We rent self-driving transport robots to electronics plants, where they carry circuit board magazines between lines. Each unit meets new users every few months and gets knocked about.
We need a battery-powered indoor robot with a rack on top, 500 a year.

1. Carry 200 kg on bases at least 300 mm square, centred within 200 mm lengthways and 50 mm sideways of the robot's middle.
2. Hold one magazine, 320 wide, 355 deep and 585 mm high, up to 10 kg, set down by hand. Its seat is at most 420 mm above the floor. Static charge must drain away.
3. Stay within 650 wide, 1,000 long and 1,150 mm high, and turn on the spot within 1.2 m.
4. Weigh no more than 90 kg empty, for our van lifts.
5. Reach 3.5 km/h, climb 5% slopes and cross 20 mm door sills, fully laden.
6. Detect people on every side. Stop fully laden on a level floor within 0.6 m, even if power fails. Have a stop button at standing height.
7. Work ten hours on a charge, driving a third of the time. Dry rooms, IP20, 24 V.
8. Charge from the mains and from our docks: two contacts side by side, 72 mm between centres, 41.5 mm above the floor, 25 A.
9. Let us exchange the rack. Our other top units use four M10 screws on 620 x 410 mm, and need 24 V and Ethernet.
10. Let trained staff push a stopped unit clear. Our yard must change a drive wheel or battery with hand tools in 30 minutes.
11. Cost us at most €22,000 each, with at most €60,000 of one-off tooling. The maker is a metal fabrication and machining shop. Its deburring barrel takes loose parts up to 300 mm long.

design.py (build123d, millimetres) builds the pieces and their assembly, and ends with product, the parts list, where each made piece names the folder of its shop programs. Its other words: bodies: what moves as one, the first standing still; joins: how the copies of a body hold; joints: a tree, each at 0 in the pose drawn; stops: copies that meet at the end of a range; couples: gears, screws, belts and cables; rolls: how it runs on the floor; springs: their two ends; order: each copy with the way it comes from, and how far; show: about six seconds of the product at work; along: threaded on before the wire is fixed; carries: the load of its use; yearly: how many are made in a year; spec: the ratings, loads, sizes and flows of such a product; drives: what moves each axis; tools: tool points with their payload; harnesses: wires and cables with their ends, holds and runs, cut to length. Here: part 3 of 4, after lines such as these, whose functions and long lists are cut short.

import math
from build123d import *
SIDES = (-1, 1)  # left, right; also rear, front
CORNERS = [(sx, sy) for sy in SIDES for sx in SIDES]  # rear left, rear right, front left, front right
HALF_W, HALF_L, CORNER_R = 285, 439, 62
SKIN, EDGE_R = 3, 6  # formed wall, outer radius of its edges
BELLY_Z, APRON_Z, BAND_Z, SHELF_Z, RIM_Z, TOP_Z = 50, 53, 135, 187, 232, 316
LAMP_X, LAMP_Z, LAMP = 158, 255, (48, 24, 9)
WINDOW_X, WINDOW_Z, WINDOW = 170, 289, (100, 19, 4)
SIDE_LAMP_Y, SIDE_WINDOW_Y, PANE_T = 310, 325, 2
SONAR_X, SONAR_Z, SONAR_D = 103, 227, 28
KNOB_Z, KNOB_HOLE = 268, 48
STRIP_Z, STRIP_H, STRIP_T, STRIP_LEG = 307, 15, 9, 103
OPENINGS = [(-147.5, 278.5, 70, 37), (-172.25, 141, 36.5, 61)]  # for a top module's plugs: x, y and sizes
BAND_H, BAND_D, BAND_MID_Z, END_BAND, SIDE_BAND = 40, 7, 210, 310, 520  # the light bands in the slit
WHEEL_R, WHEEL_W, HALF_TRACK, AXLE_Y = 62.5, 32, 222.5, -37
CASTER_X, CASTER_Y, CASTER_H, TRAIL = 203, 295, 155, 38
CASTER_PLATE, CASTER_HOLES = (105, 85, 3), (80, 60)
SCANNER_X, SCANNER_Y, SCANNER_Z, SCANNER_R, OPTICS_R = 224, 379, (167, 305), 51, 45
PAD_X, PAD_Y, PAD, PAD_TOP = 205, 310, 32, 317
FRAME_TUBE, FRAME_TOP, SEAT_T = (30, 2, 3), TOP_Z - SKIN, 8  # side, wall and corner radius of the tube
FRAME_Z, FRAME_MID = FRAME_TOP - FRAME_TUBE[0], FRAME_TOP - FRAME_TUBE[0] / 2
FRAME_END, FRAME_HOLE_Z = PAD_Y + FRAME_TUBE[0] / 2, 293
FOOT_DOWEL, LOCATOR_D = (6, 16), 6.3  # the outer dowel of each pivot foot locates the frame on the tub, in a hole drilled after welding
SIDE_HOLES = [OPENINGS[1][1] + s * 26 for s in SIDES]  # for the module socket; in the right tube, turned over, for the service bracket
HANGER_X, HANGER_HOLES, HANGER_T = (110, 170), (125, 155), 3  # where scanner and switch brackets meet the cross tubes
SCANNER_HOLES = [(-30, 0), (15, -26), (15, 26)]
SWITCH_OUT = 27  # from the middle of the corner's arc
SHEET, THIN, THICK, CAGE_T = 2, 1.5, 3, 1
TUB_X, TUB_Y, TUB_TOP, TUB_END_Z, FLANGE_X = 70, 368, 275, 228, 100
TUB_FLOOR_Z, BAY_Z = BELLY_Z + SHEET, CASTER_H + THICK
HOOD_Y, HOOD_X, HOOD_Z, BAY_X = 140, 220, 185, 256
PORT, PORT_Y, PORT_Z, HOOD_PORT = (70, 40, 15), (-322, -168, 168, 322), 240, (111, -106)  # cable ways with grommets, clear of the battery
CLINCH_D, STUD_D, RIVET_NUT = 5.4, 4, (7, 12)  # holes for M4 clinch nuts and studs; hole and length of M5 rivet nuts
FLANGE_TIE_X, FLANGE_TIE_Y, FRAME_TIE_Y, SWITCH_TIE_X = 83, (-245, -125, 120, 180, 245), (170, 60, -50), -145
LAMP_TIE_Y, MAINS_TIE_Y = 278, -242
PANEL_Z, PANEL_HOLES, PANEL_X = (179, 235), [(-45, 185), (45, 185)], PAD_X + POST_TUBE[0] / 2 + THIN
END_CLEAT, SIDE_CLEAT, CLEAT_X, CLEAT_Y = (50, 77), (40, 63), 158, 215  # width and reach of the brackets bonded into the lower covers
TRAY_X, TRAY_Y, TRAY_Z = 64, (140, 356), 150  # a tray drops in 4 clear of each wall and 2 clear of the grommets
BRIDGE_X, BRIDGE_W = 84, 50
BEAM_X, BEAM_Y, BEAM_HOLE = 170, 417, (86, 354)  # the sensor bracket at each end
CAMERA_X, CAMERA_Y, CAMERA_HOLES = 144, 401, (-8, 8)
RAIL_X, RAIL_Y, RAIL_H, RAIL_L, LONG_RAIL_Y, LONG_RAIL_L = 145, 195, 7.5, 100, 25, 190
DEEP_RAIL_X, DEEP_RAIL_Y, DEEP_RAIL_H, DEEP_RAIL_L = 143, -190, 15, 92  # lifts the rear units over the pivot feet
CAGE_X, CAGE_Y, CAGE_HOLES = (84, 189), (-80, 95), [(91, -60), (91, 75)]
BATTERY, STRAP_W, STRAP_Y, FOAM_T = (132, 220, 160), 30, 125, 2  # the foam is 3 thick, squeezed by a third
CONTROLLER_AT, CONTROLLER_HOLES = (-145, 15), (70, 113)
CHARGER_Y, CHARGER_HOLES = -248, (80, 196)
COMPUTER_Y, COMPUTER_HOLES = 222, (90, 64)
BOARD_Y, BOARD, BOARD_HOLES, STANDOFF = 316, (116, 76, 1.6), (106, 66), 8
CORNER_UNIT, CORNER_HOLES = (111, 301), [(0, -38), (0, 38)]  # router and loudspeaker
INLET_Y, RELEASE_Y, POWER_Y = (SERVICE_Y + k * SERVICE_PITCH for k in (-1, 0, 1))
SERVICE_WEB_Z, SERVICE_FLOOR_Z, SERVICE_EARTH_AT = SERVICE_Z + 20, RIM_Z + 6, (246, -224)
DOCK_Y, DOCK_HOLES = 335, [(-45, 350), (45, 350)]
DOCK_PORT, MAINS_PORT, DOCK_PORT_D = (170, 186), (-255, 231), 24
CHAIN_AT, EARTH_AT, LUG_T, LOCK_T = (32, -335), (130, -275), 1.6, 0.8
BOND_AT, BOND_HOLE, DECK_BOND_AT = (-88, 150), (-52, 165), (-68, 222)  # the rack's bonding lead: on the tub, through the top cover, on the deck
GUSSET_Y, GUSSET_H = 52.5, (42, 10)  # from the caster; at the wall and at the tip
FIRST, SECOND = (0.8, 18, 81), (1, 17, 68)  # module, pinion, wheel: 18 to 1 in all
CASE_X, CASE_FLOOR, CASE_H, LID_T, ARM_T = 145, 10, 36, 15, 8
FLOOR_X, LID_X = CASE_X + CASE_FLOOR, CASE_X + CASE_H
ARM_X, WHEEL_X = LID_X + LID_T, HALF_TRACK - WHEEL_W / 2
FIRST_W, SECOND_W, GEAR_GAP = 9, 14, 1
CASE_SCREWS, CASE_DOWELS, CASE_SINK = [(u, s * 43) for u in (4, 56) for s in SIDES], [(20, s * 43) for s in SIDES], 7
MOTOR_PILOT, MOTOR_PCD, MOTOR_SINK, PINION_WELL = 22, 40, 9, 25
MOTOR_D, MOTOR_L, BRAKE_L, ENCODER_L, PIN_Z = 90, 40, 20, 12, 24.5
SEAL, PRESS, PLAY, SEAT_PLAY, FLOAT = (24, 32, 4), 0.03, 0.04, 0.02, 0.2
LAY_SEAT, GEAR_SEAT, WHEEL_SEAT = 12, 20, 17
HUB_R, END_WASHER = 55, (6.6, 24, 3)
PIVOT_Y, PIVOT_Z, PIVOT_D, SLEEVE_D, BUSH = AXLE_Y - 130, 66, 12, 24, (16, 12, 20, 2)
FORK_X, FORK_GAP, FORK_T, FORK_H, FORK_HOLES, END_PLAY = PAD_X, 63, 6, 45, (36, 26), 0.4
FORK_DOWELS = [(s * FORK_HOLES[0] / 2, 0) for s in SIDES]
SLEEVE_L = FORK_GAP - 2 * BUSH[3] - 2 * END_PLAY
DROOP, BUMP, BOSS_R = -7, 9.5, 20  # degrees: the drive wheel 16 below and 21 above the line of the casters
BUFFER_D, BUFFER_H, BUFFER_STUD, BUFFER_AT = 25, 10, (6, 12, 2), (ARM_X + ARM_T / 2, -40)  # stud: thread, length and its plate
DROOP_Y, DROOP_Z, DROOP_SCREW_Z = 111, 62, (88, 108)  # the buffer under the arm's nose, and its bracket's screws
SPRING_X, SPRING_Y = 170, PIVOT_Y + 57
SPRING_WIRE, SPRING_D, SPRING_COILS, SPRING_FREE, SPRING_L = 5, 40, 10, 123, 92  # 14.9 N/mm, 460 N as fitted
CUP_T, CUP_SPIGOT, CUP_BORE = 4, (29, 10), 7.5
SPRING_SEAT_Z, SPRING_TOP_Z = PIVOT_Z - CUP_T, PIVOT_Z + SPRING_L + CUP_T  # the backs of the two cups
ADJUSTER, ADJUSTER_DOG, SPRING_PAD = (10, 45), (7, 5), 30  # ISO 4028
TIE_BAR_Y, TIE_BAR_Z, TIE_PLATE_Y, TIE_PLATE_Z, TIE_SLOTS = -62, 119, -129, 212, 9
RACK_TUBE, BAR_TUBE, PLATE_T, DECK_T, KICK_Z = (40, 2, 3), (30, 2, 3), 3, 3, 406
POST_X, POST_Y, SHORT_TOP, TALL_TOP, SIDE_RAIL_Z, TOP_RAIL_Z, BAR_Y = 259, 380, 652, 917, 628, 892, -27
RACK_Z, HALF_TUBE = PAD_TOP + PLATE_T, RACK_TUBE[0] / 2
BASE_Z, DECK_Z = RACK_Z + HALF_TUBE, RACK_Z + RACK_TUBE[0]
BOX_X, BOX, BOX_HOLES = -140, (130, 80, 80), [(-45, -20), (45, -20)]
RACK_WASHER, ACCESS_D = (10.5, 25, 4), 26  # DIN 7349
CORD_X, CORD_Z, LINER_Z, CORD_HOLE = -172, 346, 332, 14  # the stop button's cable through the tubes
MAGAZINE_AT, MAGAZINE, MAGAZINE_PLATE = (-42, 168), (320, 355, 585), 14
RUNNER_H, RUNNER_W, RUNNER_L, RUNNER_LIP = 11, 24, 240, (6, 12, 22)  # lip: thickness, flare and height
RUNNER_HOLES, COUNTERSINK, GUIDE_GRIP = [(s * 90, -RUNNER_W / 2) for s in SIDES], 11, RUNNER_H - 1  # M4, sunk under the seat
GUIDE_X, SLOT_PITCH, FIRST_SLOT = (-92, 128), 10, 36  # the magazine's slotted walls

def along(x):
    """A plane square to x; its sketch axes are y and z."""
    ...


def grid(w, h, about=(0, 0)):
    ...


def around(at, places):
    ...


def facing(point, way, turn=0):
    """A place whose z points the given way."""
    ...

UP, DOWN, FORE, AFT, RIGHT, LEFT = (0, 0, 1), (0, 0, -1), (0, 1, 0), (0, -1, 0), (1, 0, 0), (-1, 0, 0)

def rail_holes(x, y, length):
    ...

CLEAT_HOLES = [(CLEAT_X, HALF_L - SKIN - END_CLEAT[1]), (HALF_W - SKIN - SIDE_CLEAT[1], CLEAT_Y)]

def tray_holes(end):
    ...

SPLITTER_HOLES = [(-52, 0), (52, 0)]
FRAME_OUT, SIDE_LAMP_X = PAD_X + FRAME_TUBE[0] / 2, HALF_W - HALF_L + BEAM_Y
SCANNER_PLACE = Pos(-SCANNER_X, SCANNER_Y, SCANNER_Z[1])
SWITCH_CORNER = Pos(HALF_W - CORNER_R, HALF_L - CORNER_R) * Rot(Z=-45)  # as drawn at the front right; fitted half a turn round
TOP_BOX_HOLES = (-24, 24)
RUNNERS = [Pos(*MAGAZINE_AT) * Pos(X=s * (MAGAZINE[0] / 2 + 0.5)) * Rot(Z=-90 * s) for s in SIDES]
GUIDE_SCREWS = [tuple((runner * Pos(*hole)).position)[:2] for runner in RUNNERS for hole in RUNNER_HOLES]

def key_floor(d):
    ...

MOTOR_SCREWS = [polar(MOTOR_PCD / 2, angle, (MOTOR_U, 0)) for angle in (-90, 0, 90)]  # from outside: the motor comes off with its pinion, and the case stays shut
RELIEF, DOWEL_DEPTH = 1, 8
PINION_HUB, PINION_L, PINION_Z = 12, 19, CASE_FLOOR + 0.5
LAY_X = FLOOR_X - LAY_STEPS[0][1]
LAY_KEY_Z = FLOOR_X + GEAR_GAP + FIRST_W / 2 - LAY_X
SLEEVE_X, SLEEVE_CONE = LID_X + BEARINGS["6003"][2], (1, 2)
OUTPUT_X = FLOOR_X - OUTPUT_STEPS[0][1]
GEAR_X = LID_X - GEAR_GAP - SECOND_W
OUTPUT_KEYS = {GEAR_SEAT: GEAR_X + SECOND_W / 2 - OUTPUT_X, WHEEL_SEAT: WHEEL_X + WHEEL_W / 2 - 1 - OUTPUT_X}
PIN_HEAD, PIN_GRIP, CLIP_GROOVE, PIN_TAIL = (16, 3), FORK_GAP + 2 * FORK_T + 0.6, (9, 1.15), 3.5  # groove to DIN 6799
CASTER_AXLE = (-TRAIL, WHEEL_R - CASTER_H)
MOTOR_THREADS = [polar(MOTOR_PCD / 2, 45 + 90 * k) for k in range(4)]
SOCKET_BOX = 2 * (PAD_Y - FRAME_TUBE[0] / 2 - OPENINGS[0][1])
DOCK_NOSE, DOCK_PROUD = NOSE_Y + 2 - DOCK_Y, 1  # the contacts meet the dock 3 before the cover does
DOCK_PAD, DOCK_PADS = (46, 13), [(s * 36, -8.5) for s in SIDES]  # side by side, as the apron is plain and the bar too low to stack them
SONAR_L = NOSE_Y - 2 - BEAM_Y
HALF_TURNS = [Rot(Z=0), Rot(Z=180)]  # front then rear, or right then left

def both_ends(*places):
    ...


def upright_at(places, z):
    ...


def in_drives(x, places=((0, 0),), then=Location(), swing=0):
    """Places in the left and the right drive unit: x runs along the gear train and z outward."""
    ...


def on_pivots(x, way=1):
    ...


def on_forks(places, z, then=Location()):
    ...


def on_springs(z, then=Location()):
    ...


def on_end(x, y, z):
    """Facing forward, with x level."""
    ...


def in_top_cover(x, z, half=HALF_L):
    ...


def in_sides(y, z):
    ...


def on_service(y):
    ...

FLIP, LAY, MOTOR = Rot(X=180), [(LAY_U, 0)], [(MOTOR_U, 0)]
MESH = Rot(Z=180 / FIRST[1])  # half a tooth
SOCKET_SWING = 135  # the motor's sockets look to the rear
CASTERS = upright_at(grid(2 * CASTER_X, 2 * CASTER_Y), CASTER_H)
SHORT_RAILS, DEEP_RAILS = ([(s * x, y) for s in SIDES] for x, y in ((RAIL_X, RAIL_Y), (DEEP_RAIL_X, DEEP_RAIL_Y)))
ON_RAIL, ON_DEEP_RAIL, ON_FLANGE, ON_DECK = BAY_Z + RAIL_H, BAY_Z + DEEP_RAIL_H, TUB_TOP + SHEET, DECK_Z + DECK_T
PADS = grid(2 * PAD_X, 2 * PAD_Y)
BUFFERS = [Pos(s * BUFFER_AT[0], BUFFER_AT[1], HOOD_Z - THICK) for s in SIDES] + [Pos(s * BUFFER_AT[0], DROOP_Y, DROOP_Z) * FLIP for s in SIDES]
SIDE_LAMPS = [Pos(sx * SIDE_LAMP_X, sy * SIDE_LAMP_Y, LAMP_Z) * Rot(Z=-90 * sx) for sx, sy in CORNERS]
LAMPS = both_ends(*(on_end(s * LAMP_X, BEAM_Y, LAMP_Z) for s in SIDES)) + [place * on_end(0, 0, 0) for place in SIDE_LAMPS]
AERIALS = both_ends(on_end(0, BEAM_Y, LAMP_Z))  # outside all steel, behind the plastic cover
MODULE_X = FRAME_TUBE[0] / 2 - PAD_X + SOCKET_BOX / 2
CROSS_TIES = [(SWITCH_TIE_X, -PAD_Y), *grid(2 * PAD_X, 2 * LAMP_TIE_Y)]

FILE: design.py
EARTH_FACES = [Pos(*EARTH_AT, BAY_Z), Pos(*SERVICE_EARTH_AT, SERVICE_WEB_Z + SHEET), Pos(*BOND_AT, TUB_TOP), Pos(*DECK_BOND_AT, ON_DECK)]  # masked in coating
SWITCH_PLACE = Rot(Z=180) * SWITCH_CORNER * on_end(0, SWITCH_OUT, KNOB_Z)
ROUTER_AT, SPEAKER_AT = ((-CORNER_UNIT[0], s * CORNER_UNIT[1]) for s in SIDES)
BOX_PLACE = Pos(BOX_X, POST_Y - BOX_HOLES[0][1], TOP_RAIL_Z + HALF_TUBE)
MAGAZINE_PLACE = Pos(*MAGAZINE_AT, ON_DECK + RUNNER_H)
BAR_Z = SIDE_RAIL_Z + HALF_TUBE + BAR_TUBE[0] / 2
LENSES = both_ends(*(in_top_cover(s * LAMP_X, LAMP_Z) for s in SIDES))

PLACES = {
    "Tub floor": [Location()], "Left wall": [Location()], "Right wall": [Location()], "Left hood": [Location()], "Right hood": [Location()],
    **{name: [Pos(Z=CASTER_H + THICK / 2) * turn for turn in (Rot(Y=180), Rot())] for name in ("Bay floor", "Rear floor")},
    "Gusset": [Pos(0, y, CASTER_H) * turn for turn in reversed(HALF_TURNS) for y in (CASTER_Y - GUSSET_Y, CASTER_Y + GUSSET_Y, -CASTER_Y - GUSSET_Y)],
    "Tie plate": [Pos(Y=TIE_PLATE_Y - THICK / 2) * turn for turn in reversed(HALF_TURNS)],
    "Front tray": [Location()], "Rear tray": [Location()],
    "Tray ledge": [Pos(Z=TRAY_Z - 1.5 * SHEET) * turn for turn in (Rot(Z=180), FLIP, Rot(Y=180), Rot())],
    "Tray screw": upright_at(tray_holes(-1) + tray_holes(1), TRAY_Z),
    "End panel": HALF_TURNS, "Side panel": HALF_TURNS,
    "End panel screw": both_ends(*(on_end(x, TUB_Y + THIN, z) for x, z in PANEL_HOLES)),
    "Load pad": upright_at(PADS, FRAME_Z),
    "Frame side": [Pos(-PAD_X, 0, FRAME_MID), Pos(PAD_X, 0, FRAME_MID) * FLIP],
    "Frame cross": both_ends(Pos(0, PAD_Y, FRAME_MID)),
    "Upright": upright_at(PADS, (FRAME_Z + BAY_Z + SEAT_T) / 2),
    "Pivot post": on_forks([(0, 0)], BAY_Z + SEAT_T), "Pivot foot": on_forks([(0, 0)], BAY_Z), "Lamp bracket": SIDE_LAMPS,
    "Caster seat": [caster * Pos(Z=THICK) * HALF_TURNS[sy < 0] for caster, (_, sy) in zip(CASTERS, CORNERS)],
    "Caster plate": CASTERS, "Caster fork": CASTERS,
    "Caster wheel": [caster * Pos(0, *CASTER_AXLE) * Rot(Y=90) for caster in CASTERS],
    "Caster tyre": [caster * Pos(0, *CASTER_AXLE) * Rot(Y=90) for caster in CASTERS],
    "Caster screw": [caster * Pos(x, y, -CASTER_PLATE[2]) * FLIP for caster in CASTERS for x, y in grid(*CASTER_HOLES)],

    "Gear case": in_drives(CASE_X), "Gear lid": in_drives(LID_X),
    "Case dowel": in_drives(LID_X - DOWEL_DEPTH, CASE_DOWELS),
    "Case screw": in_drives(CASE_X + CASE_SINK, CASE_SCREWS, FLIP),
    "Motor stator": in_drives(CASE_X, MOTOR, swing=SOCKET_SWING),
    "Brake": in_drives(CASE_X - MOTOR_L, MOTOR, swing=SOCKET_SWING),
    "Encoder": in_drives(CASE_X - MOTOR_L - BRAKE_L, MOTOR, swing=SOCKET_SWING),
    "Motor rotor": in_drives(CASE_X, MOTOR, MESH),
    "Motor screw": in_drives(ARM_X - MOTOR_SINK, MOTOR_SCREWS),
    "Motor pinion": in_drives(CASE_X + PINION_Z, MOTOR, MESH),
    "Pinion pin": in_drives(CASE_X + PIN_Z, MOTOR, MESH * Rot(Y=90) * Pos(Z=-PINION_HUB / 2)),
    "Layshaft": in_drives(LAY_X, LAY), "Lay gear": in_drives(FLOOR_X + GEAR_GAP, LAY),
    "Lay key": in_drives(LAY_X + LAY_KEY_Z, LAY, Pos(key_floor(LAY_SEAT), 0)),
    "Lay bearing inner": in_drives(LAY_X, LAY) + in_drives(LID_X, LAY),
    "Lay bearing outer": in_drives(LAY_X, LAY) + in_drives(LID_X, LAY),
    "Output shaft": in_drives(OUTPUT_X), "Output gear": in_drives(GEAR_X),
    "Gear key": in_drives(OUTPUT_X + OUTPUT_KEYS[GEAR_SEAT], [(key_floor(GEAR_SEAT), 0)]),
    "Wheel key": in_drives(OUTPUT_X + OUTPUT_KEYS[WHEEL_SEAT], [(key_floor(WHEEL_SEAT), 0)]),
    "Tail bearing inner": in_drives(OUTPUT_X), "Tail bearing outer": in_drives(OUTPUT_X),
    "Wheel bearing inner": in_drives(LID_X), "Wheel bearing outer": in_drives(LID_X),
    "Shaft seal": in_drives(ARM_X - SEAL[2]), "Seal sleeve": in_drives(SLEEVE_X),
    "Wheel hub": in_drives(WHEEL_X), "Tyre": in_drives(WHEEL_X),
    "Wheel washer": in_drives(WHEEL_X + WHEEL_W), "Lock washer": in_drives(WHEEL_X + WHEEL_W + END_WASHER[2]),
    "Wheel screw": in_drives(WHEEL_X + WHEEL_W + END_WASHER[2] + LOCK_T),
    "Swing arm": [Pos(X=s * (ARM_X + ARM_T / 2)) for s in SIDES],
    "Tie bar": [Pos(0, TIE_BAR_Y, TIE_BAR_Z - THICK / 2) * turn for turn in reversed(HALF_TURNS)],
    "Pivot sleeve": on_pivots(FORK_X - SLEEVE_L / 2),
    "Pivot bush": on_pivots(FORK_X + SLEEVE_L / 2) + on_pivots(FORK_X - SLEEVE_L / 2, -1),
    "Pivot fork": on_forks([(0, 0)], PIVOT_Z), "Fork dowel": on_forks(FORK_DOWELS, BAY_Z + SEAT_T - FOOT_DOWEL[1]),
    "Pivot pin": on_pivots(FORK_X + FORK_GAP / 2 + FORK_T + PIN_HEAD[1], -1),
    "Pivot clip": [Plane((s * (FORK_X + FORK_GAP / 2 + FORK_T - PIN_GRIP), PIVOT_Y, PIVOT_Z), x_dir=UP, z_dir=(-s, 0, 0)).location for s in SIDES],
    "Fork screw": on_forks(grid(*FORK_HOLES), CASTER_H - FORK_T, FLIP),
    "Spring seat": on_springs(SPRING_SEAT_Z - SEAT_T), "Spring pad": on_springs(HOOD_Z - THICK - SEAT_T), "Drive spring": on_springs(PIVOT_Z),
    "Spring cup": on_springs(SPRING_SEAT_Z) + on_springs(SPRING_TOP_Z, FLIP), "Cup screw": on_springs(PIVOT_Z + CUP_SPIGOT[1]),
    "Spring adjuster": on_springs(SPRING_TOP_Z), "Adjuster nut": on_springs(HOOD_Z),
    "Droop bracket": [Pos(X=s * BUFFER_AT[0]) for s in SIDES], "Droop screw": [on_end(s * BUFFER_AT[0], HOOD_Y, z) for s in SIDES for z in DROOP_SCREW_Z],
    "Buffer": BUFFERS, "Buffer stud": BUFFERS, "Buffer nut": [buffer * Pos(Z=THICK) for buffer in BUFFERS[:2]],

    "Battery": [Pos(Z=TUB_FLOOR_Z)], "Battery plug": [Pos(-40, 45, TUB_FLOOR_Z + BATTERY[2])], "Battery strap": [Pos(Z=TUB_FLOOR_Z)],
    "Battery pad": [turn * Pos(BATTERY[0] / 2, 0, TUB_FLOOR_Z + BATTERY[2] / 2) for turn in reversed(HALF_TURNS)],
    "Tie mount": [Pos(PAD_X, y, FRAME_Z) * FLIP for y in FRAME_TIE_Y] + [Pos(x, y, FRAME_Z) * FLIP * Rot(Z=90) for x, y in CROSS_TIES]
    + [Pos(PAD_X, MAINS_TIE_Y, FRAME_Z) * FLIP],
    "Strap pad": [Pos(Z=TUB_FLOOR_Z + BATTERY[2]) * Rot(Y=-90)],
    "Strap stud": [Pos(0, s * STRAP_Y, BELLY_Z) for s in SIDES], "Strap nut": [Pos(0, s * STRAP_Y, TUB_FLOOR_Z + THIN) for s in SIDES],
    "Deep rail": upright_at(DEEP_RAILS, BAY_Z), "Short rail": upright_at(SHORT_RAILS, BAY_Z), "Long rail": [Pos(RAIL_X, LONG_RAIL_Y, HOOD_Z)],
    "Rail screw": upright_at([p for rails, length in ((DEEP_RAILS, DEEP_RAIL_L), (SHORT_RAILS, RAIL_L)) for at in rails for p in rail_holes(*at, length)], BAY_Z + 1)
    + upright_at(rail_holes(RAIL_X, LONG_RAIL_Y, LONG_RAIL_L), HOOD_Z + 1),
    "Breaker": [Pos(-RAIL_X, RAIL_Y - 21, ON_RAIL)], "Latching relay": [Pos(-RAIL_X, RAIL_Y + 25, ON_RAIL)],
    "Contactor": [Pos(-DEEP_RAIL_X, DEEP_RAIL_Y + s * 23, ON_DEEP_RAIL) for s in SIDES],
    "Charge relay": [Pos(RAIL_X, RAIL_Y - 25, ON_RAIL)], "Converter": [Pos(RAIL_X, RAIL_Y + 20, ON_RAIL)],
    "Safety controller": [Pos(DEEP_RAIL_X, DEEP_RAIL_Y, ON_DEEP_RAIL)], "Terminal row": [Pos(RAIL_X, LONG_RAIL_Y, HOOD_Z + RAIL_H)],
    "Motor controller": [Pos(*CONTROLLER_AT, HOOD_Z)], "Computer": [Pos(0, COMPUTER_Y, TRAY_Z)], "Charger": [Pos(0, CHARGER_Y, TRAY_Z)],
    "Router": [Pos(*ROUTER_AT, BAY_Z)], "Loudspeaker": [Pos(*SPEAKER_AT, BAY_Z)],
    "Unit screw": upright_at(grid(*CONTROLLER_HOLES, CONTROLLER_AT), HOOD_Z + SHEET)
    + upright_at(grid(*COMPUTER_HOLES, (0, COMPUTER_Y)) + grid(*CHARGER_HOLES, (0, CHARGER_Y)), TRAY_Z + SHEET)
    + upright_at(around(ROUTER_AT, CORNER_HOLES) + around(SPEAKER_AT, CORNER_HOLES), BAY_Z + SHEET),
    "Standoff": upright_at(grid(*BOARD_HOLES, (0, BOARD_Y)), TRAY_Z - SHEET),
    "Interface board": [Pos(0, BOARD_Y, TRAY_Z - SHEET + STANDOFF)],
    "Board screw": upright_at(grid(*BOARD_HOLES, (0, BOARD_Y)), TRAY_Z - SHEET + STANDOFF + BOARD[2]),
    "Bridge": [Pos(Z=TUB_TOP)], "Encoder box": [Pos(Z=ON_FLANGE)],
    "Bridge screw": [Pos(s * BRIDGE_X, 0, ON_FLANGE) for s in SIDES] + upright_at(SPLITTER_HOLES, ON_FLANGE + SHEET),
    "Shield cage": [Location()], "Cage screw": [Pos(-x, y, TUB_TOP + 1) for x, y in CAGE_HOLES],
    "Wall grommet": both_ends(*(along(TUB_X).location * Pos(y, PORT_Z) for y in PORT_Y)),
    "Hood grommet": [Pos(s * HOOD_PORT[0], HOOD_PORT[1], HOOD_Z) for s in SIDES],
    "Dock grommet": [along(TUB_X).location * Pos(*port) for port in (DOCK_PORT, MAINS_PORT)],
    "Service bracket": [Location()], "Service screw": [facing((FRAME_OUT + SHEET, -y, FRAME_MID), RIGHT) for y in SIDE_HOLES],
    "Mains inlet": [on_service(INLET_Y)], "Inlet boot": [on_service(INLET_Y)], "Release button": [on_service(RELEASE_Y)], "Power button": [on_service(POWER_Y)],
    "Earth stud": [face * Pos(Z=-t) for face, t in zip(EARTH_FACES, (THICK, SHEET, SHEET, DECK_T))],
    "Earth washer": [face * Pos(Z=LUG_T) for face in EARTH_FACES], "Earth nut": [face * Pos(Z=LUG_T + LOCK_T) for face in EARTH_FACES],
    "Dock block": [Pos(0, DOCK_Y, BELLY_Z)], "Dock contact": [Pos(x, DOCK_Y + DOCK_NOSE, BELLY_Z + z) for x, z in DOCK_PADS],
    "Dock screw": upright_at(DOCK_HOLES, TUB_FLOOR_Z),
    "Drag chain": [Pos(*CHAIN_AT, BELLY_Z)], "Chain screw": [Pos(*CHAIN_AT, BELLY_Z - 1.5) * FLIP],
    "Top socket": [Pos(*OPENINGS[0][:2], FRAME_HOLE_Z)],
    "Module socket": [Pos(MODULE_X, OPENINGS[1][1], FRAME_MID)],
    "Socket screw": [facing((OPENINGS[0][0] + dx, OPENINGS[0][1] - SOCKET_BOX / 2, FRAME_HOLE_Z), AFT) for dx in TOP_BOX_HOLES]
    + [facing((MODULE_X + SOCKET_BOX / 2, y, FRAME_MID), RIGHT) for y in SIDE_HOLES],
    "Switch bracket": [Rot(Z=180)], "Main switch": [SWITCH_PLACE], "Switch knob": [SWITCH_PLACE * Pos(Z=9)],
    "Switch nut": [SWITCH_PLACE * Pos(Z=HANGER_T)] + [on_service(y) * Pos(Z=-SHEET) * FLIP for y in (RELEASE_Y, POWER_Y)],
    "Scanner bracket": HALF_TURNS, "Scanner": both_ends(SCANNER_PLACE), "Scanner head": both_ends(Pos(-SCANNER_X, SCANNER_Y, SCANNER_Z[0])),
    "Scanner screw": both_ends(*(SCANNER_PLACE * Pos(x, y, HANGER_T) for x, y in SCANNER_HOLES)),
    "Hanger screw": [facing((sx * x, sy * (FRAME_END + HANGER_T), FRAME_HOLE_Z), (0, sy, 0)) for sx, sy in CORNERS[:3] for x in HANGER_HOLES],
    "Sensor bracket": HALF_TURNS,
    "Bracket screw": upright_at(grid(2 * BEAM_HOLE[0], 2 * BEAM_HOLE[1]), ON_FLANGE),
    "Camera": [Pos(s * CAMERA_X, CAMERA_Y, ON_FLANGE) for s in SIDES],
    "Camera screw": [Pos(s * CAMERA_X + dx, CAMERA_Y, TUB_TOP) * FLIP for s in SIDES for dx in CAMERA_HOLES],
    "Ultrasonic sensor": both_ends(*(on_end(s * SONAR_X, BEAM_Y, SONAR_Z) for s in SIDES)),
    "Transducer": both_ends(*(on_end(s * SONAR_X, BEAM_Y + SONAR_L - 2, SONAR_Z) for s in SIDES)),
    "Sensor nut": both_ends(*(on_end(s * SONAR_X, BEAM_Y - SHEET, SONAR_Z) * FLIP for s in SIDES)),
    "Lamp": LAMPS, "Aerial": AERIALS,
    "Lamp nut": [place * Pos(Z=-SHEET) * FLIP for place in LAMPS + AERIALS],
    "End light strip": both_ends(on_end(0, TUB_Y + THIN, BAND_MID_Z) * Rot(Z=180)),
    "Side light strip": [Plane((s * PANEL_X, 0, BAND_MID_Z), x_dir=AFT, z_dir=(s, 0, 0)).location for s in reversed(SIDES)],
    "End diffuser": both_ends(on_end(0, TUB_Y + THIN, BAND_MID_Z)),
    "Side diffuser": both_ends(along(PANEL_X).location * Pos(0, BAND_MID_Z)),

    "Top cover": [Location()], "Front cover": [Location()], "Rear cover": [Rot(Z=180)], "Side skirt": HALF_TURNS,
    "Cover cleat": both_ends(*(Pos(s * CLEAT_X, HALF_L - SKIN, CASTER_H - THICK) for s in SIDES)),
    "Side cleat": both_ends(*(Pos(HALF_W - SKIN, s * CLEAT_Y, CASTER_H - THICK) * Rot(Z=-90) for s in SIDES)),
    "Cover screw": [Pos(sx * x, sy * y, CASTER_H - THICK) * FLIP for sx, sy in CORNERS for x, y in CLEAT_HOLES],
    "Corner strip": [Pos(x, y, STRIP_Z) * Rot(Z=turn) for (x, y), turn in zip(grid(2 * (HALF_W - CORNER_R), 2 * (HALF_L - CORNER_R)), (180, 270, 90, 0))],
    "White lens": LENSES[:3] + in_sides(SIDE_LAMP_Y, LAMP_Z), "Red lens": LENSES[3:],
    "Window": both_ends(*(in_top_cover(s * WINDOW_X, WINDOW_Z) for s in SIDES)) + in_sides(SIDE_WINDOW_Y, WINDOW_Z),

    "Rack plate": [Pos(Z=PAD_TOP)], "Deck": [Pos(Z=DECK_Z)],
    "Rack side": [Pos(s * POST_X, 0, z) * Rot(Y=s * turn) for z, turn in ((BASE_Z, 90), (SIDE_RAIL_Z, 0)) for s in SIDES],  # drains inward or down
    "Rack cross": [Pos(0, -POST_Y, BASE_Z) * Rot(X=90), Pos(0, 0, BASE_Z), Pos(0, POST_Y, SIDE_RAIL_Z)],
    "Rack sill": [Pos(0, POST_Y, BASE_Z)], "Rack bearer": [Pos(0, s * PAD_Y, BASE_Z) for s in SIDES], "Top rail": [Pos(0, POST_Y, TOP_RAIL_Z)],
    "Short post": [Pos(s * POST_X, -POST_Y, (SHORT_TOP + RACK_Z) / 2) for s in SIDES],
    "Cable post": [Pos(-POST_X, POST_Y, (TALL_TOP + RACK_Z) / 2)], "Tall post": [Pos(POST_X, POST_Y, (TALL_TOP + RACK_Z) / 2)],
    "Cross bar": [Pos(0, BAR_Y, BAR_Z)],
    "Rack washer": upright_at(PADS, RACK_Z + RACK_TUBE[1]),
    "Rack screw": upright_at(PADS, RACK_Z + RACK_TUBE[1] + RACK_WASHER[2]),
    "Post cap": [*(Pos(s * POST_X, -POST_Y, SHORT_TOP) for s in SIDES), Pos(POST_X, POST_Y, TALL_TOP)], "Cable cap": [Pos(-POST_X, POST_Y, TALL_TOP)],
    "Bar cap": [Pos(s * (POST_X + BAR_TUBE[0] / 2), BAR_Y, BAR_Z) * Rot(Y=90 * s) for s in SIDES],
    "Cord grommet": [on_end(-POST_X, POST_Y + HALF_TUBE, CORD_Z)], "Cord liner": [on_end(CORD_X, POST_Y + HALF_TUBE, LINER_Z)],
    "Button box": [BOX_PLACE], "Stop button": [BOX_PLACE * Pos(30, 0, BOX[2])],
    "Reset button": [BOX_PLACE * facing((BOX[0] / 2, 0, 32), RIGHT)],
    "Box screw": [BOX_PLACE * Pos(x, y, -RACK_TUBE[1]) * FLIP for x, y in BOX_HOLES],
    "Magazine guide": [Pos(Z=ON_DECK) * runner for runner in RUNNERS], "Guide screw": upright_at(GUIDE_SCREWS, ON_DECK + GUIDE_GRIP),
    "Magazine frame": [MAGAZINE_PLACE],
    "Magazine wall": [MAGAZINE_PLACE * Pos(x, 0) * Rot(Z=turn) for x, turn in zip(GUIDE_X, (180, 0))],
    "Carried board": [MAGAZINE_PLACE * Pos(sum(GUIDE_X) / 2, 0, FIRST_SLOT + k * SLOT_PITCH) for k in range(0, 50, 2)],
}

# Where each screw's nut sits: the copy that holds it, and its depth under the screw's head, for so many screws in turn
WALLS = {-1: "Left wall-1", 1: "Right wall-1"}
BAYS = [f"{name} floor-{k}" for name in ("Rear", "Bay") for k in (1, 2)]
NUT_SEATS = {
    "Clinch nut": {
        "Tray screw": [(f"Tray ledge-{k}", 2 * SHEET, 2) for k in range(1, 5)],
        "End panel screw": [("Tub floor-1", THIN + SHEET, 4)],
        "Chain screw": [("Tub floor-1", THIN + SHEET, 1)],
        "Rail screw": [(copy, 1 + THICK, 2) for copy in BAYS + ["Right hood-1"]],
        "Unit screw": [("Left hood-1", SHEET + THICK, 4), ("Front tray-1", 2 * SHEET, 4), ("Rear tray-1", 2 * SHEET, 4), *((bay, SHEET + THICK, 2) for bay in BAYS[::2])],
        "Bridge screw": [*((WALLS[s], 2 * SHEET, 1) for s in SIDES), ("Bridge-1", 2 * SHEET, 2)],
        "Cage screw": [("Left wall-1", CAGE_T + SHEET, 2)],
        "Bracket screw": [(WALLS[sx], 2 * SHEET, 1) for sx, _ in CORNERS],
        "Cover screw": [(bay, 2 * THICK, 2) for bay in BAYS],
        "Guide screw": [("Deck-1", GUIDE_GRIP + DECK_T, 4)]},
    "Rivet nut": {
        "Hanger screw": [("Frame cross-2", HANGER_T, 4), ("Frame cross-1", HANGER_T, 2)],
        "Socket screw": [("Frame cross-1", SOCKET_BOX, 2), ("Frame side-1", SOCKET_BOX, 2)],
        "Service screw": [("Frame side-2", SHEET, 2)]},
}
NUTS_IN = {}
for kind, seats in NUT_SEATS.items():
    PLACES[kind] = []
    for name, runs in seats.items():
        for place, (holder, depth) in zip(PLACES[name], [(holder, depth) for holder, depth, count in runs for _ in range(count)]):
            PLACES[kind].append(place * Pos(Z=-depth) * FLIP)
            way = Plane(place).z_dir * (-1 if kind == "Clinch nut" else 1)
            NUTS_IN.setdefault(holder, {}).setdefault(tuple(round(v) for v in way), []).append(f"{kind}-{len(PLACES[kind])}")


# ======== What each piece is

def made(material, finish, folder=None):
    return {"folder": folder, "material": material, "finish": finish}


def bought(name, finish=None, grams=None, **words):
    return {"bought": name, **({"finish": finish, "grams": grams} if finish else {}), **words}


def tapped(d, pitch, places, depth):
    return [{"male": False, "d": d, "pitch": pitch, "from": [x, y, 0], "to": [x, y, depth]} for x, y in places]


def stud(d, pitch, length, start=0):
    return {"male": True, "d": d, "pitch": pitch, "from": [0, 0, start], "to": [0, 0, start + length]}


TUB, BLACK_S355 = (made("structural steel S355", finish) for finish in ("#54585e paint", "#17181a paint"))
PLATED, BLACK_STEEL = (made("mild steel S235", finish) for finish in ("zinc steel", "#17181a paint"))
GEAR_STEEL, COVER = made("alloy steel 42CrMo4", "steel"), made("ABS", "#465a68 plastic")
RACK_SHEET, RACK_SECTION = (made(alloy, "#a4a7aa anodised aluminium") for alloy in ("aluminium 5052-H32", "aluminium 6063-T6"))
CASTER = "swivel castor 125 mm, 150 kg, double ball race, conductive polyurethane tyre"
MOTOR_UNIT = "flat brushless motor 24 V 200 W 3000 rpm with spring brake 0.5 N m and encoder"
BATTERY_PACK = "lithium NMC battery pack 24 V 40 Ah with BMS protection, thermistor, charge gauge on CAN and SB50 socket"
DOCK_UNIT = "charging contact block 24 V 25 A"
SWITCH_UNIT = "battery disconnect switch 24 V 63 A with red knob"
SCANNER_UNIT = "safety laser scanner, 270 degrees, 24 V 6 W"
SONAR_UNIT = "ultrasonic sensor M18, 5 V"
BUTTON_UNIT = "control station with emergency stop switch (2 NC) and reset button"
BUFFER_UNIT = "rubber buffer 25x10 with stud M6x12"

LOAD = "circuit board magazine with its boards"

# Every screw is bought with a locking patch to DIN 267-28, which its size does not say
SCREWS = {
    "Tray screw": "ISO7380 M4x6",
    "End panel screw": "ISO7380 M4x6",
    "Rail screw": "ISO7380 M4x6",
    "Unit screw": "ISO7380 M4x8",
    "Bridge screw": "ISO7380 M4x6",
    "Cage screw": "ISO7380 M4x6",
    "Chain screw": "ISO7380 M4x6",
    "Cover screw": "ISO7380 M4x8",
    "Board screw": "ISO7380 M3x6",
    "Camera screw": "ISO7380 M3x6",
    "Dock screw": "ISO7380 M5x12",
    "Scanner screw": "ISO7380 M5x10",
    "Hanger screw": "ISO7380 M5x16",
    "Bracket screw": "ISO7380 M4x6",
    "Service screw": "ISO7380 M5x16",
    "Socket screw": "ISO4762 M5x45",
    "Motor screw": "ISO4762 M5x50",
    "Box screw": "ISO4762 M5x12",
    "Case screw": "ISO4762 M6x50",
    "Wheel screw": "ISO4762 M6x16",
    "Guide screw": "ISO10642 M4x16",
    "Cup screw": "ISO4762 M6x20",
    "Droop screw": "ISO4762 M6x10",
    "Fork screw": "ISO4762 M8x16",
    "Caster screw": "ISO4762 M8x14",
    "Rack screw": "ISO4762 M10x25",
}
PIECES = {
    "Tub floor": TUB,
    "Left wall": TUB,
    "Right wall": TUB,
    "Left hood": TUB,
    "Right hood": TUB,
    "Bay floor": TUB,
    "Rear floor": TUB,
    "Gusset": TUB,
    "Tie plate": TUB,
    "Tray ledge": TUB,
    "Spring pad": TUB,
    "Front tray": PLATED,
    "Rear tray": PLATED,
    "Battery strap": PLATED,
    "Bridge": PLATED,
    "Shield cage": PLATED,
    "End panel": BLACK_STEEL,
    "Side panel": BLACK_STEEL,
    "Sensor bracket": BLACK_STEEL,
    "Scanner bracket": BLACK_S355,
    "Switch bracket": BLACK_STEEL,
    "Service bracket": BLACK_STEEL,
    "Lamp bracket": BLACK_STEEL,
    "Load pad": BLACK_STEEL,
    "Frame side": BLACK_STEEL,
    "Frame cross": BLACK_STEEL,
    "Upright": BLACK_STEEL,
    "Pivot post": BLACK_STEEL,
    "Pivot foot": BLACK_STEEL,
    "Caster seat": BLACK_STEEL,
    "Caster plate": bought(CASTER, "blackened steel", 330),
    "Caster fork": bought(CASTER, "blackened steel", 380),
    "Caster wheel": bought(CASTER, "#2c3034 plastic", 300, material="PA6"),
    "Caster tyre": bought(CASTER, "#535e67 rubber", 140),
    "Gear case": made("aluminium 6061-T6", "black anodised aluminium"),
    "Gear lid": made("aluminium 6061-T6", "black anodised aluminium"),
    "Case dowel": bought("ISO2338 4x30"),  # h8: tight in the case, sliding in lid and arm
    "Fork dowel": bought("ISO2338 6x16"),  # h8: tight in the foot, sliding in the fork
    "Motor stator": bought(MOTOR_UNIT, "black paint", 760, threads=tapped(5, 0.8, MOTOR_THREADS, -10)),
    "Motor rotor": bought(MOTOR_UNIT, "steel", 330),
    "Brake": bought(MOTOR_UNIT, "zinc steel", 420),
    "Encoder": bought(MOTOR_UNIT, "black plastic", 30),
    "Motor pinion": made("case-hardening steel 16MnCr5", "steel"),
    "Pinion pin": bought("spring pin ISO 8752 2x12", "blackened steel", 0.2, material="spring steel"),
    "Layshaft": GEAR_STEEL,
    "Lay gear": GEAR_STEEL,
    "Output shaft": GEAR_STEEL,
    "Output gear": GEAR_STEEL,
    "Lay key": bought("parallel key DIN 6885 A 4x4x8", "steel", 1),
    "Gear key": bought("parallel key DIN 6885 A 6x6x12", "steel", 3),
    "Wheel key": bought("parallel key DIN 6885 A 5x5x28", "steel", 5),
    "Lay bearing inner": bought("BEARING 6900"),
    "Lay bearing outer": bought("BEARING 6900"),
    "Tail bearing inner": bought("BEARING 6902"),
    "Tail bearing outer": bought("BEARING 6902"),
    "Wheel bearing inner": bought("BEARING 6003"),
    "Wheel bearing outer": bought("BEARING 6003"),
    "Shaft seal": bought("rotary shaft lip seal 24x32x4 NBR", "black rubber", 3, material="rubber NBR"),
    "Seal sleeve": GEAR_STEEL,
    "Wheel hub": made("aluminium 6061-T6", "aluminium"),
    "Tyre": made("TPU", "black rubber"),
    "Wheel washer": bought("shaft end washer 6.6x24x3", "zinc steel", 10, material="mild steel S235"),
    "Lock washer": bought("toothed lock washer DIN 6798 A 6.4", "zinc steel", 0.4, material="spring steel"),
    "Swing arm": BLACK_S355,
    "Tie bar": BLACK_S355,
    "Spring seat": BLACK_S355,
    "Spring cup": made("aluminium 6061-T6", "black anodised aluminium"),
    "Drive spring": made("spring steel", "blackened steel"),
    "Spring adjuster": bought("socket set screw with dog point ISO 4028 M10x45", "blackened steel", 21, threads=[stud(10, 1.5, ADJUSTER[1] - ADJUSTER_DOG[1])]),
    "Adjuster nut": bought("ISO4035 M10"),
    "Droop bracket": BLACK_STEEL,
    "Pivot sleeve": BLACK_STEEL,
    "Pivot fork": BLACK_STEEL,
    "Pivot bush": bought("flanged sintered bronze bush 12x16x12, flange 20x2", "bronze", 10, material="sintered bronze"),
    "Pivot pin": made("steel C45", "zinc steel"),
    "Pivot clip": bought("DIN6799 9"),
    "Buffer": bought(BUFFER_UNIT, "black rubber", 5, material="rubber"),
    "Buffer stud": bought(BUFFER_UNIT, "zinc steel", 10, threads=[stud(6, 1, BUFFER_STUD[1])]),
    "Buffer nut": bought("ISO7040 M6"),
    "Battery": bought(BATTERY_PACK, "#b9b2ae paint", 7900),
    "Battery plug": bought(BATTERY_PACK, "#4f8fd8 plastic", 60),
    "Battery pad": bought("self-adhesive foam pad 180x100x3", "black rubber", 6, material="foam"),
    "Strap pad": bought("self-adhesive foam pad 200x30x3", "black rubber", 2, material="foam"),
    "Strap stud": bought("STUD M4x10"),
    "Strap nut": bought("ISO10511 M4"),
    "Earth stud": bought("STUD M4x12"),
    "Clinch nut": bought("CLINCH M4"),
    "Rivet nut": bought("knurled blind rivet nut M5, flush head", "zinc steel", 2, threads=tapped(5, 0.8, [(0, 0)], RIVET_NUT[1])),
    "Tie mount": bought("self-adhesive cable tie mount 19x19", "black plastic", 1, material="PA6"),
    "Deep rail": bought("mounting rail EN 60715 35x15, 92 long", "zinc steel", 45),
    "Short rail": bought("mounting rail EN 60715 35x7.5, 100 long", "zinc steel", 35),
    "Long rail": bought("mounting rail EN 60715 35x7.5, 190 long", "zinc steel", 66),
    "Breaker": bought("DC circuit breaker 30 A, 3 ganged poles, with a comb that joins the two positive inputs", "white plastic", 345),
    "Latching relay": bought("two-coil latching relay 24 V with diodes and a 15 A fuse at its input, which feeds the coils too", "white plastic", 190),
    "Contactor": bought("contactor 24 V 40 A with mirror contact, auxiliary make contact and coil diode", "#4a4f57 plastic", 380),
    "Charge relay": bought("charge relay 24 V, 2 poles, 30 A", "#6fae62 plastic", 170),
    "Converter": bought("DC-DC converter 24 V to 24 V 120 W", "#8fbf86 plastic", 420),
    "Safety controller": bought("modular safety controller 24 V 6 W with speed monitor, safe outputs of 2 A and Ethernet", "#f0c400 plastic", 560),
    "Terminal row": bought("terminal row, 21 ways, with fuse terminals of 30, 20, 6.3, 2 x 3.15 and 4 x 2 A and a varistor for the brakes", "#9a9a96 plastic", 380),
    "Motor controller": bought("two-channel brushless motor controller 24 V, 2 x 30 A, with logic supply, precharge, two STO inputs and brake output", "black anodised aluminium", 380),
    "Computer": bought("fanless computer 24 V 25 W", "#2a2a2c paint", 650),
    "Charger": bought("battery charger 100-230 V to 24 V 15 A, fused, with drive inhibit contact", "#1590e0 paint", 1300),
    "Router": bought("dual-band wireless router 24 V 4 W", "black plastic", 160),
    "Aerial": bought("dual-band puck aerial with M10 stud and SMA socket", "black plastic", 20, threads=[stud(10, 1, -11)]),
    "Loudspeaker": bought("loudspeaker 8 ohm 3 W in its housing", "black plastic", 110),
    "Encoder box": bought("encoder splitter box for two encoders", "#ecdc2a plastic", 130),
    "Interface board": made("FR4", "green"),
    "Standoff": bought("STANDOFF M3x8"),
    "Wall grommet": bought("oval grommet 70x40 for 2 mm sheet", "black rubber", 5, material="rubber"),
    "Hood grommet": bought("oval grommet 70x40 for 3 mm sheet", "black rubber", 6, material="rubber"),
    "Mains inlet": bought("appliance inlet IEC 60320 C14, snap-in", "black plastic", 10),
    "Inlet boot": bought("insulating terminal cover for a C14 inlet, 250 V, snap-on, with cord grip", "black plastic", 7, material="PA6 V0"),
    "Earth washer": bought("toothed lock washer DIN 6798 A 4.3", "zinc steel", 0.2, material="spring steel"),
    "Earth nut": bought("ISO4032 M4"),
    "Dock block": bought(DOCK_UNIT, "black plastic", 330, threads=tapped(5, 0.8, [(x, y - DOCK_Y) for x, y in DOCK_HOLES], -12)),
    "Dock contact": bought(DOCK_UNIT, "nickel", 3),
    "Drag chain": bought("antistatic drag chain with lug", "brass", 7, material="brass C260"),
    "Top socket": bought("interface box with M12 socket for the top module", "black plastic", 70),
    "Module socket": bought("interface box with M8 socket for 24 V 3 A and RJ45 socket for the top module", "black plastic", 60),
    "Power button": bought("push button switch 22 mm, 1 NO", "#30a060 plastic", 25, threads=[stud(22, 1, -12)]),
    "Release button": bought("key switch 22 mm, 24 V 3 A, 1 changeover and 1 NC, key trapped while turned", "nickel", 45, threads=[stud(22, 1, -12)]),
    "Main switch": bought(SWITCH_UNIT, "black plastic", 110, threads=[stud(22, 1, 9)]),
    "Switch nut": bought("panel nut M22x1", "black plastic", 2, threads=tapped(22, 1, [(0, 0)], 4)),
    "Switch knob": bought(SWITCH_UNIT, "#b01824 plastic", 10),
    "Scanner": bought(SCANNER_UNIT, "#f0c400 paint", 900, threads=tapped(5, 0.8, SCANNER_HOLES, -10)),
    "Scanner head": bought(SCANNER_UNIT, "#0c0c0e plastic", 300),
    "Camera": bought("stereo depth camera, USB 5 V 2 W", "#3a3a3c paint", 60, threads=tapped(3, 0.5, [(dx, 0) for dx in CAMERA_HOLES], 6)),
    "Ultrasonic sensor": bought(SONAR_UNIT, "#101c30 plastic", 20, threads=[stud(18, 1, -12)]),
    "Transducer": bought(SONAR_UNIT, "#58c8f8 plastic", 2),
    "Sensor nut": bought("sensor lock nut M18x1", "black plastic", 2, threads=tapped(18, 1, [(0, 0)], 4)),
    "Lamp": bought("LED marker lamp 24 V 1 W", "white plastic", 18, threads=[stud(10, 1, -11)]),
    "Lamp nut": bought("lamp lock nut M10x1", "zinc steel", 2, threads=tapped(10, 1, [(0, 0)], 5)),
    "End light strip": bought("RGB LED strip 24 V 2 W, 300 long, self-adhesive", "white plastic", 8),
    "Side light strip": bought("RGB LED strip 24 V 3 W, 510 long, self-adhesive", "white plastic", 13),
    "End diffuser": made("PC", "#0a9cf0 plastic"),
    "Side diffuser": made("PC", "#0a9cf0 plastic"),
    "Top cover": COVER,
    "Front cover": COVER,
    "Rear cover": COVER,
    "Side skirt": COVER,
    "Cover cleat": BLACK_S355,
    "Side cleat": BLACK_S355,
    "Corner strip": made("rubber EPDM", "#1c1c20 rubber"),
    "White lens": made("acrylic", "#fffdf0 plastic", "lamp_lens"),
    "Red lens": made("acrylic", "#ff6a66 plastic", "lamp_lens"),
    "Window": made("acrylic", "#141820 plastic"),
    "Rack plate": RACK_SHEET,
    "Deck": RACK_SHEET,
    "Rack side": RACK_SECTION,
    "Rack cross": RACK_SECTION,
    "Rack sill": RACK_SECTION,
    "Rack bearer": RACK_SECTION,
    "Top rail": RACK_SECTION,
    "Short post": RACK_SECTION,
    "Tall post": RACK_SECTION,
    "Cable post": RACK_SECTION,
    "Cross bar": RACK_SECTION,
    "Rack washer": bought("thick washer DIN 7349 10.5x25x4", "zinc steel", 13, material="mild steel S235"),
    "Post cap": bought("ribbed tube plug 40x40", "#5c6266 plastic", 8, material="LDPE"),
    "Cable cap": bought("ribbed tube plug 40x40 with cable bush", "#5c6266 plastic", 9, material="LDPE"),
    "Bar cap": bought("ribbed tube plug 30x30", "#5c6266 plastic", 5, material="LDPE"),
    "Dock grommet": bought("grommet for a 24 mm hole", "black rubber", 1, material="rubber"),
    "Cord grommet": bought("grommet for a 14 mm hole", "black rubber", 1, material="rubber"),
    "Cord liner": bought("cable sleeve 14x9 with collar, cut to length", "black rubber", 12, material="rubber"),
    "Button box": bought(BUTTON_UNIT, "#c9c6cc plastic", 380, threads=tapped(5, 0.8, BOX_HOLES, 12)),
    "Stop button": bought(BUTTON_UNIT, "#c8203c plastic", 40),
    "Reset button": bought(BUTTON_UNIT, "#2060c0 plastic", 20),
    "Magazine guide": made("PVC", "#8a8d90 plastic"),
    "Magazine frame": bought(LOAD, "#b4b6ba paint", 3600, prop=True),
    "Magazine wall": bought(LOAD, "#0e0e10 plastic", 1000, prop=True),
    "Carried board": bought(LOAD, "#18221c plastic", 150, prop=True),
    **{name: bought(size) for name, size in SCREWS.items()},
}
PIECES = {name: {**piece, "folder": piece["folder"] or name.lower().replace(" ", "_")} if "folder" in piece else piece for name, piece in PIECES.items()}


# ======== Bodies, joints and joins

def every(*names):
    return [f"{name}-{k + 1}" for name in names for k in range(len(PLACES[name]))]


def nth(k, *names):
    return [f"{name}-{k}" for name in names]


def share(name, k, of=2):
    """The k-th of equal runs of a piece's copies."""
    count = len(PLACES[name]) // of
    return every(name)[(k - 1) * count:k * count]


def joined(how, one, *others):
    return [[one, other, how] for other in others]


BODIES, JOINTS, JOINS, COUPLES, STOPS, SPRINGS, DRIVES, WHEELS = {"chassis": ["Tub floor-1"]}, [], [], [], [], [], [], []
DRIVE_SIDES = [(1, -1, "left"), (2, 1, "right")]
CASTER_NAMES = ["rear left", "rear right", "front left", "front right"]

for k, side, hand in DRIVE_SIDES:
    arm, wheel, lay, rotor, suspension = (f"{hand} {part}" for part in ("arm", "wheel", "layshaft", "rotor", "suspension"))
    BODIES[arm] = (nth(k, "Swing arm", "Spring seat", "Spring cup", "Cup screw", "Tie bar", "Pivot sleeve", "Pivot bush", "Gear case", "Gear lid", "Motor stator", "Brake", "Encoder", "Shaft seal",
                       "Lay bearing outer", "Tail bearing outer", "Wheel bearing outer") + nth(k + 2, "Pivot bush", "Lay bearing outer")
                   + share("Case screw", k) + share("Case dowel", k) + share("Motor screw", k))
    BODIES[wheel] = nth(k, "Output shaft", "Output gear", "Gear key", "Wheel key", "Wheel hub", "Tyre", "Wheel washer", "Lock washer", "Wheel screw",
                        "Tail bearing inner", "Wheel bearing inner", "Seal sleeve")
    BODIES[lay] = nth(k, "Layshaft", "Lay gear", "Lay key", "Lay bearing inner") + nth(k + 2, "Lay bearing inner")
    BODIES[rotor] = nth(k, "Motor rotor", "Motor pinion", "Pinion pin")
    JOINTS.append({"name": suspension, "type": "hinge", "on": "chassis", "moves": arm, "at": [side * FORK_X, PIVOT_Y, PIVOT_Z], "axis": RIGHT,
                   "range": [DROOP, BUMP], "holds_by": "load"})  # the spring presses the wheel onto the floor, which sets the arm's angle
    SPRINGS.append({"copy": f"Drive spring-{k}", "from": [arm, [side * SPRING_X, SPRING_Y, PIVOT_Z]], "to": ["chassis", [side * SPRING_X, SPRING_Y, PIVOT_Z + SPRING_L]]})
    JOINTS += [{"name": body, "type": "hinge", "on": arm, "moves": body, "at": list(PLACES[piece][k - 1].position), "axis": LEFT}
               for body, piece in ((wheel, "Output gear"), (lay, "Lay gear"), (rotor, "Motor rotor"))]
    COUPLES += [{"follows": lay, "drive": wheel, "ratio": -SECOND[2] / SECOND[1], "between": nth(k, "Layshaft", "Output gear")},
                {"follows": rotor, "drive": lay, "ratio": -FIRST[2] / FIRST[1], "between": nth(k, "Motor pinion", "Lay gear")}]
    STOPS += [{"joint": suspension, "at": at, "between": [f"Swing arm-{k}", f"Buffer-{n}"]} for at, n in ((BUMP, k), (DROOP, k + 2))]
    DRIVES.append({"joint": wheel, "by": nth(k, "Motor stator", "Motor rotor"), "rated": 10, "peak": 20, "speed": 1000, "brake": True})  # 0.64 N m x 18; 1.1 m/s
    WHEELS.append([wheel, f"Tyre-{k}"])
    JOINS += (joined("weld", *nth(k, "Swing arm", "Spring seat", "Tie bar", "Pivot sleeve"))
              + joined("press", f"Pivot sleeve-{k}", f"Pivot bush-{k}", f"Pivot bush-{k + 2}")
              + joined("press", f"Pivot foot-{k}", *share("Fork dowel", k))
              + joined("press", f"Gear case-{k}", *share("Case dowel", k))  # the grease, and the sealant under lid and motor, are not drawn
              + joined("press", *nth(k, "Gear lid", "Shaft seal"))
              + joined("press", *nth(k, "Layshaft", "Lay gear", "Lay bearing inner"), f"Lay bearing inner-{k + 2}")
              + joined("press", *nth(k, "Output shaft", "Output gear", "Tail bearing inner", "Wheel bearing inner"))
              + joined("press", *nth(k, "Motor pinion", "Pinion pin"))  # the slit pin is drawn closed to its hole
              + joined("overmould", *nth(k, "Tyre", "Wheel hub")))
    wall, hood = WALLS[side], f"{hand.capitalize()} hood-1"
    JOINS += ([join for floor in nth(k, "Bay floor", "Rear floor") for join in joined("weld", floor, wall, hood)]  # all welds are MIG or TIG fillets
              + [join for gusset, floor in zip(share("Gusset", k), nth(k, "Bay floor", "Bay floor", "Rear floor")) for join in joined("weld", gusset, floor, wall)]
              + joined("weld", hood, *nth(k, "Tie plate", "Spring pad")) + joined("weld", wall, f"Tray ledge-{k}", f"Tray ledge-{k + 2}")
              + [join for n in (k, k + 2) for join in joined("weld", *nth(n, "Upright", "Caster seat", "Load pad", "Lamp bracket"))]
              + joined("weld", *nth(k, "Pivot post", "Pivot foot", "Frame side"))
              + joined("weld", f"Side panel-{3 - k}", *nth(k, "Upright", "Pivot post"), f"Upright-{k + 2}")
              + joined("weld", f"Load pad-{k}", f"Frame side-{k}", "Frame cross-2") + joined("weld", f"Load pad-{k + 2}", f"Frame side-{k}", "Frame cross-1"))

for k, (name, caster) in enumerate(zip(CASTER_NAMES, CASTERS), 1):
    swivel, wheel = f"{name} swivel", f"{name} caster wheel"
    BODIES[swivel], BODIES[wheel] = nth(k, "Caster fork"), nth(k, "Caster wheel", "Caster tyre")
    JOINTS += [{"name": swivel, "type": "hinge", "on": "chassis", "moves": swivel, "at": list(caster.position), "axis": UP},
               {"name": wheel, "type": "hinge", "on": swivel, "moves": wheel, "at": list(PLACES["Caster wheel"][k - 1].position), "axis": LEFT}]
    WHEELS.append([wheel, f"Caster tyre-{k}"])

LOWER_COVERS = [("Front cover-1", share("Cover cleat", 1), FORE), ("Rear cover-1", share("Cover cleat", 2), AFT),
                ("Side skirt-1", share("Side cleat", 1), RIGHT), ("Side skirt-2", share("Side cleat", 2), LEFT)]
TIE_MOUNTS = {f"Frame {member}": ([f"Tie mount-{k}" for k in mounts], way)
              for member, mounts, way in (("side-2", (1, 2, 3, 6, 8, 9), RIGHT), ("side-1", (5, 7), LEFT), ("cross-2", (4,), AFT))}
JOINS += (joined("weld", "Left wall-1", "Tub floor-1", "Left hood-1") + joined("weld", "Right wall-1", "Tub floor-1", "Right hood-1")
          + joined("press", "Front tray-1", *every("Standoff")) + joined("press", "Tub floor-1", *every("Strap stud"))
          + [[sheet, copy, "press"] for sheet, copy in zip(("Rear floor-2", "Service bracket-1", "Left wall-1", "Deck-1"), every("Earth stud"))]
          # A rivet nut is not pressed but upset behind the tube's wall
          + [[holder, copy, "press"] for holder, ways in NUTS_IN.items() for copies in ways.values() for copy in copies]
          + joined("press", "Dock block-1", *every("Dock contact"))  # they come moulded into the block
          + joined("press", "Main switch-1", "Switch knob-1")
          + joined("glue", "Left wall-1", "Battery pad-1") + joined("glue", "Right wall-1", "Battery pad-2") + joined("glue", "Battery strap-1", "Strap pad-1")
          + [join for member, (mounts, _) in TIE_MOUNTS.items() for join in joined("glue", member, *mounts)]
          + joined("snap", "Deep rail-1", *every("Contactor")) + joined("snap", "Deep rail-2", "Safety controller-1")
          + joined("snap", "Short rail-1", "Breaker-1", "Latching relay-1") + joined("snap", "Short rail-2", "Charge relay-1", "Converter-1")
          + joined("snap", "Long rail-1", "Terminal row-1") + joined("snap", "Service bracket-1", "Mains inlet-1") + joined("snap", "Mains inlet-1", "Inlet boot-1")
          + [join for k in (1, 2) for at in ("End", "Side") for join in joined("glue", *nth(k, f"{at} panel", f"{at} light strip", f"{at} diffuser"))]
          + [join for cover, cleats, _ in LOWER_COVERS for join in joined("glue", cover, *cleats)]
          + joined("glue", "Top cover-1", *every("Corner strip", "White lens", "Red lens", "Window"))
          + joined("weld", "Short post-1", "Rack side-1", "Rack side-3", "Rack cross-1") + joined("weld", "Short post-2", "Rack side-2", "Rack side-4", "Rack cross-1")
          + joined("weld", "Cable post-1", "Rack side-1", "Rack side-3", "Rack sill-1", "Rack cross-3", "Top rail-1")
          + joined("weld", "Tall post-1", "Rack side-2", "Rack side-4", "Rack sill-1", "Rack cross-3", "Top rail-1")
          + [join for k in (1, 2) for join in joined("weld", f"Rack side-{k}", "Rack plate-1", "Rack cross-2", *every("Rack bearer"))]
          + joined("weld", "Rack plate-1", *every("Rack bearer"))
          + joined("weld", "Deck-1", "Rack cross-1", "Rack cross-2", *every("Rack bearer")) + joined("weld", "Cross bar-1", "Rack side-3", "Rack side-4")
          + [[post, cap, "press"] for post, cap in zip(every("Short post", "Tall post", "Cable post"), every("Post cap", "Cable cap"))]
          + joined("rests", "Top cover-1", *every("Frame side", "Frame cross"))  # located by the pads, and kept on by the rack
          + joined("rests", "Magazine frame-1", *every("Magazine guide"))
          + joined("glue", "Rack sill-1", "Cord liner-1")
          + joined("press", "Cross bar-1", *every("Bar cap")))  # all tube plugs grip by ribs, which are not drawn


# ======== Order of assembly

def put(copies, way=None, travel=40):
    copies = [copies] if isinstance(copies, str) else copies
    return [{"put": copies, **({"from": way, "travel": travel} if way else {})}]


def by_path(copy, *moves):
    return [{"put": [copy], "path": list(moves)}]


def singly(copies, way, travel=40):
    return [step for copy in copies for step in put(copy, way, travel)]


def unit(name, steps, way, travel=40):
    """Built aside, then fitted."""
    return [{"group": name, "steps": steps}] + put("@" + name, way, travel)


def with_nuts(holder):
    return put(holder) + [step for way, copies in NUTS_IN[holder].items() for step in put(copies, way, 15)]


def nutted(holders, way, travel=40):
    return [step for holder in holders for step in unit(holder.lower().replace("-", " "), with_nuts(holder), way, travel)]
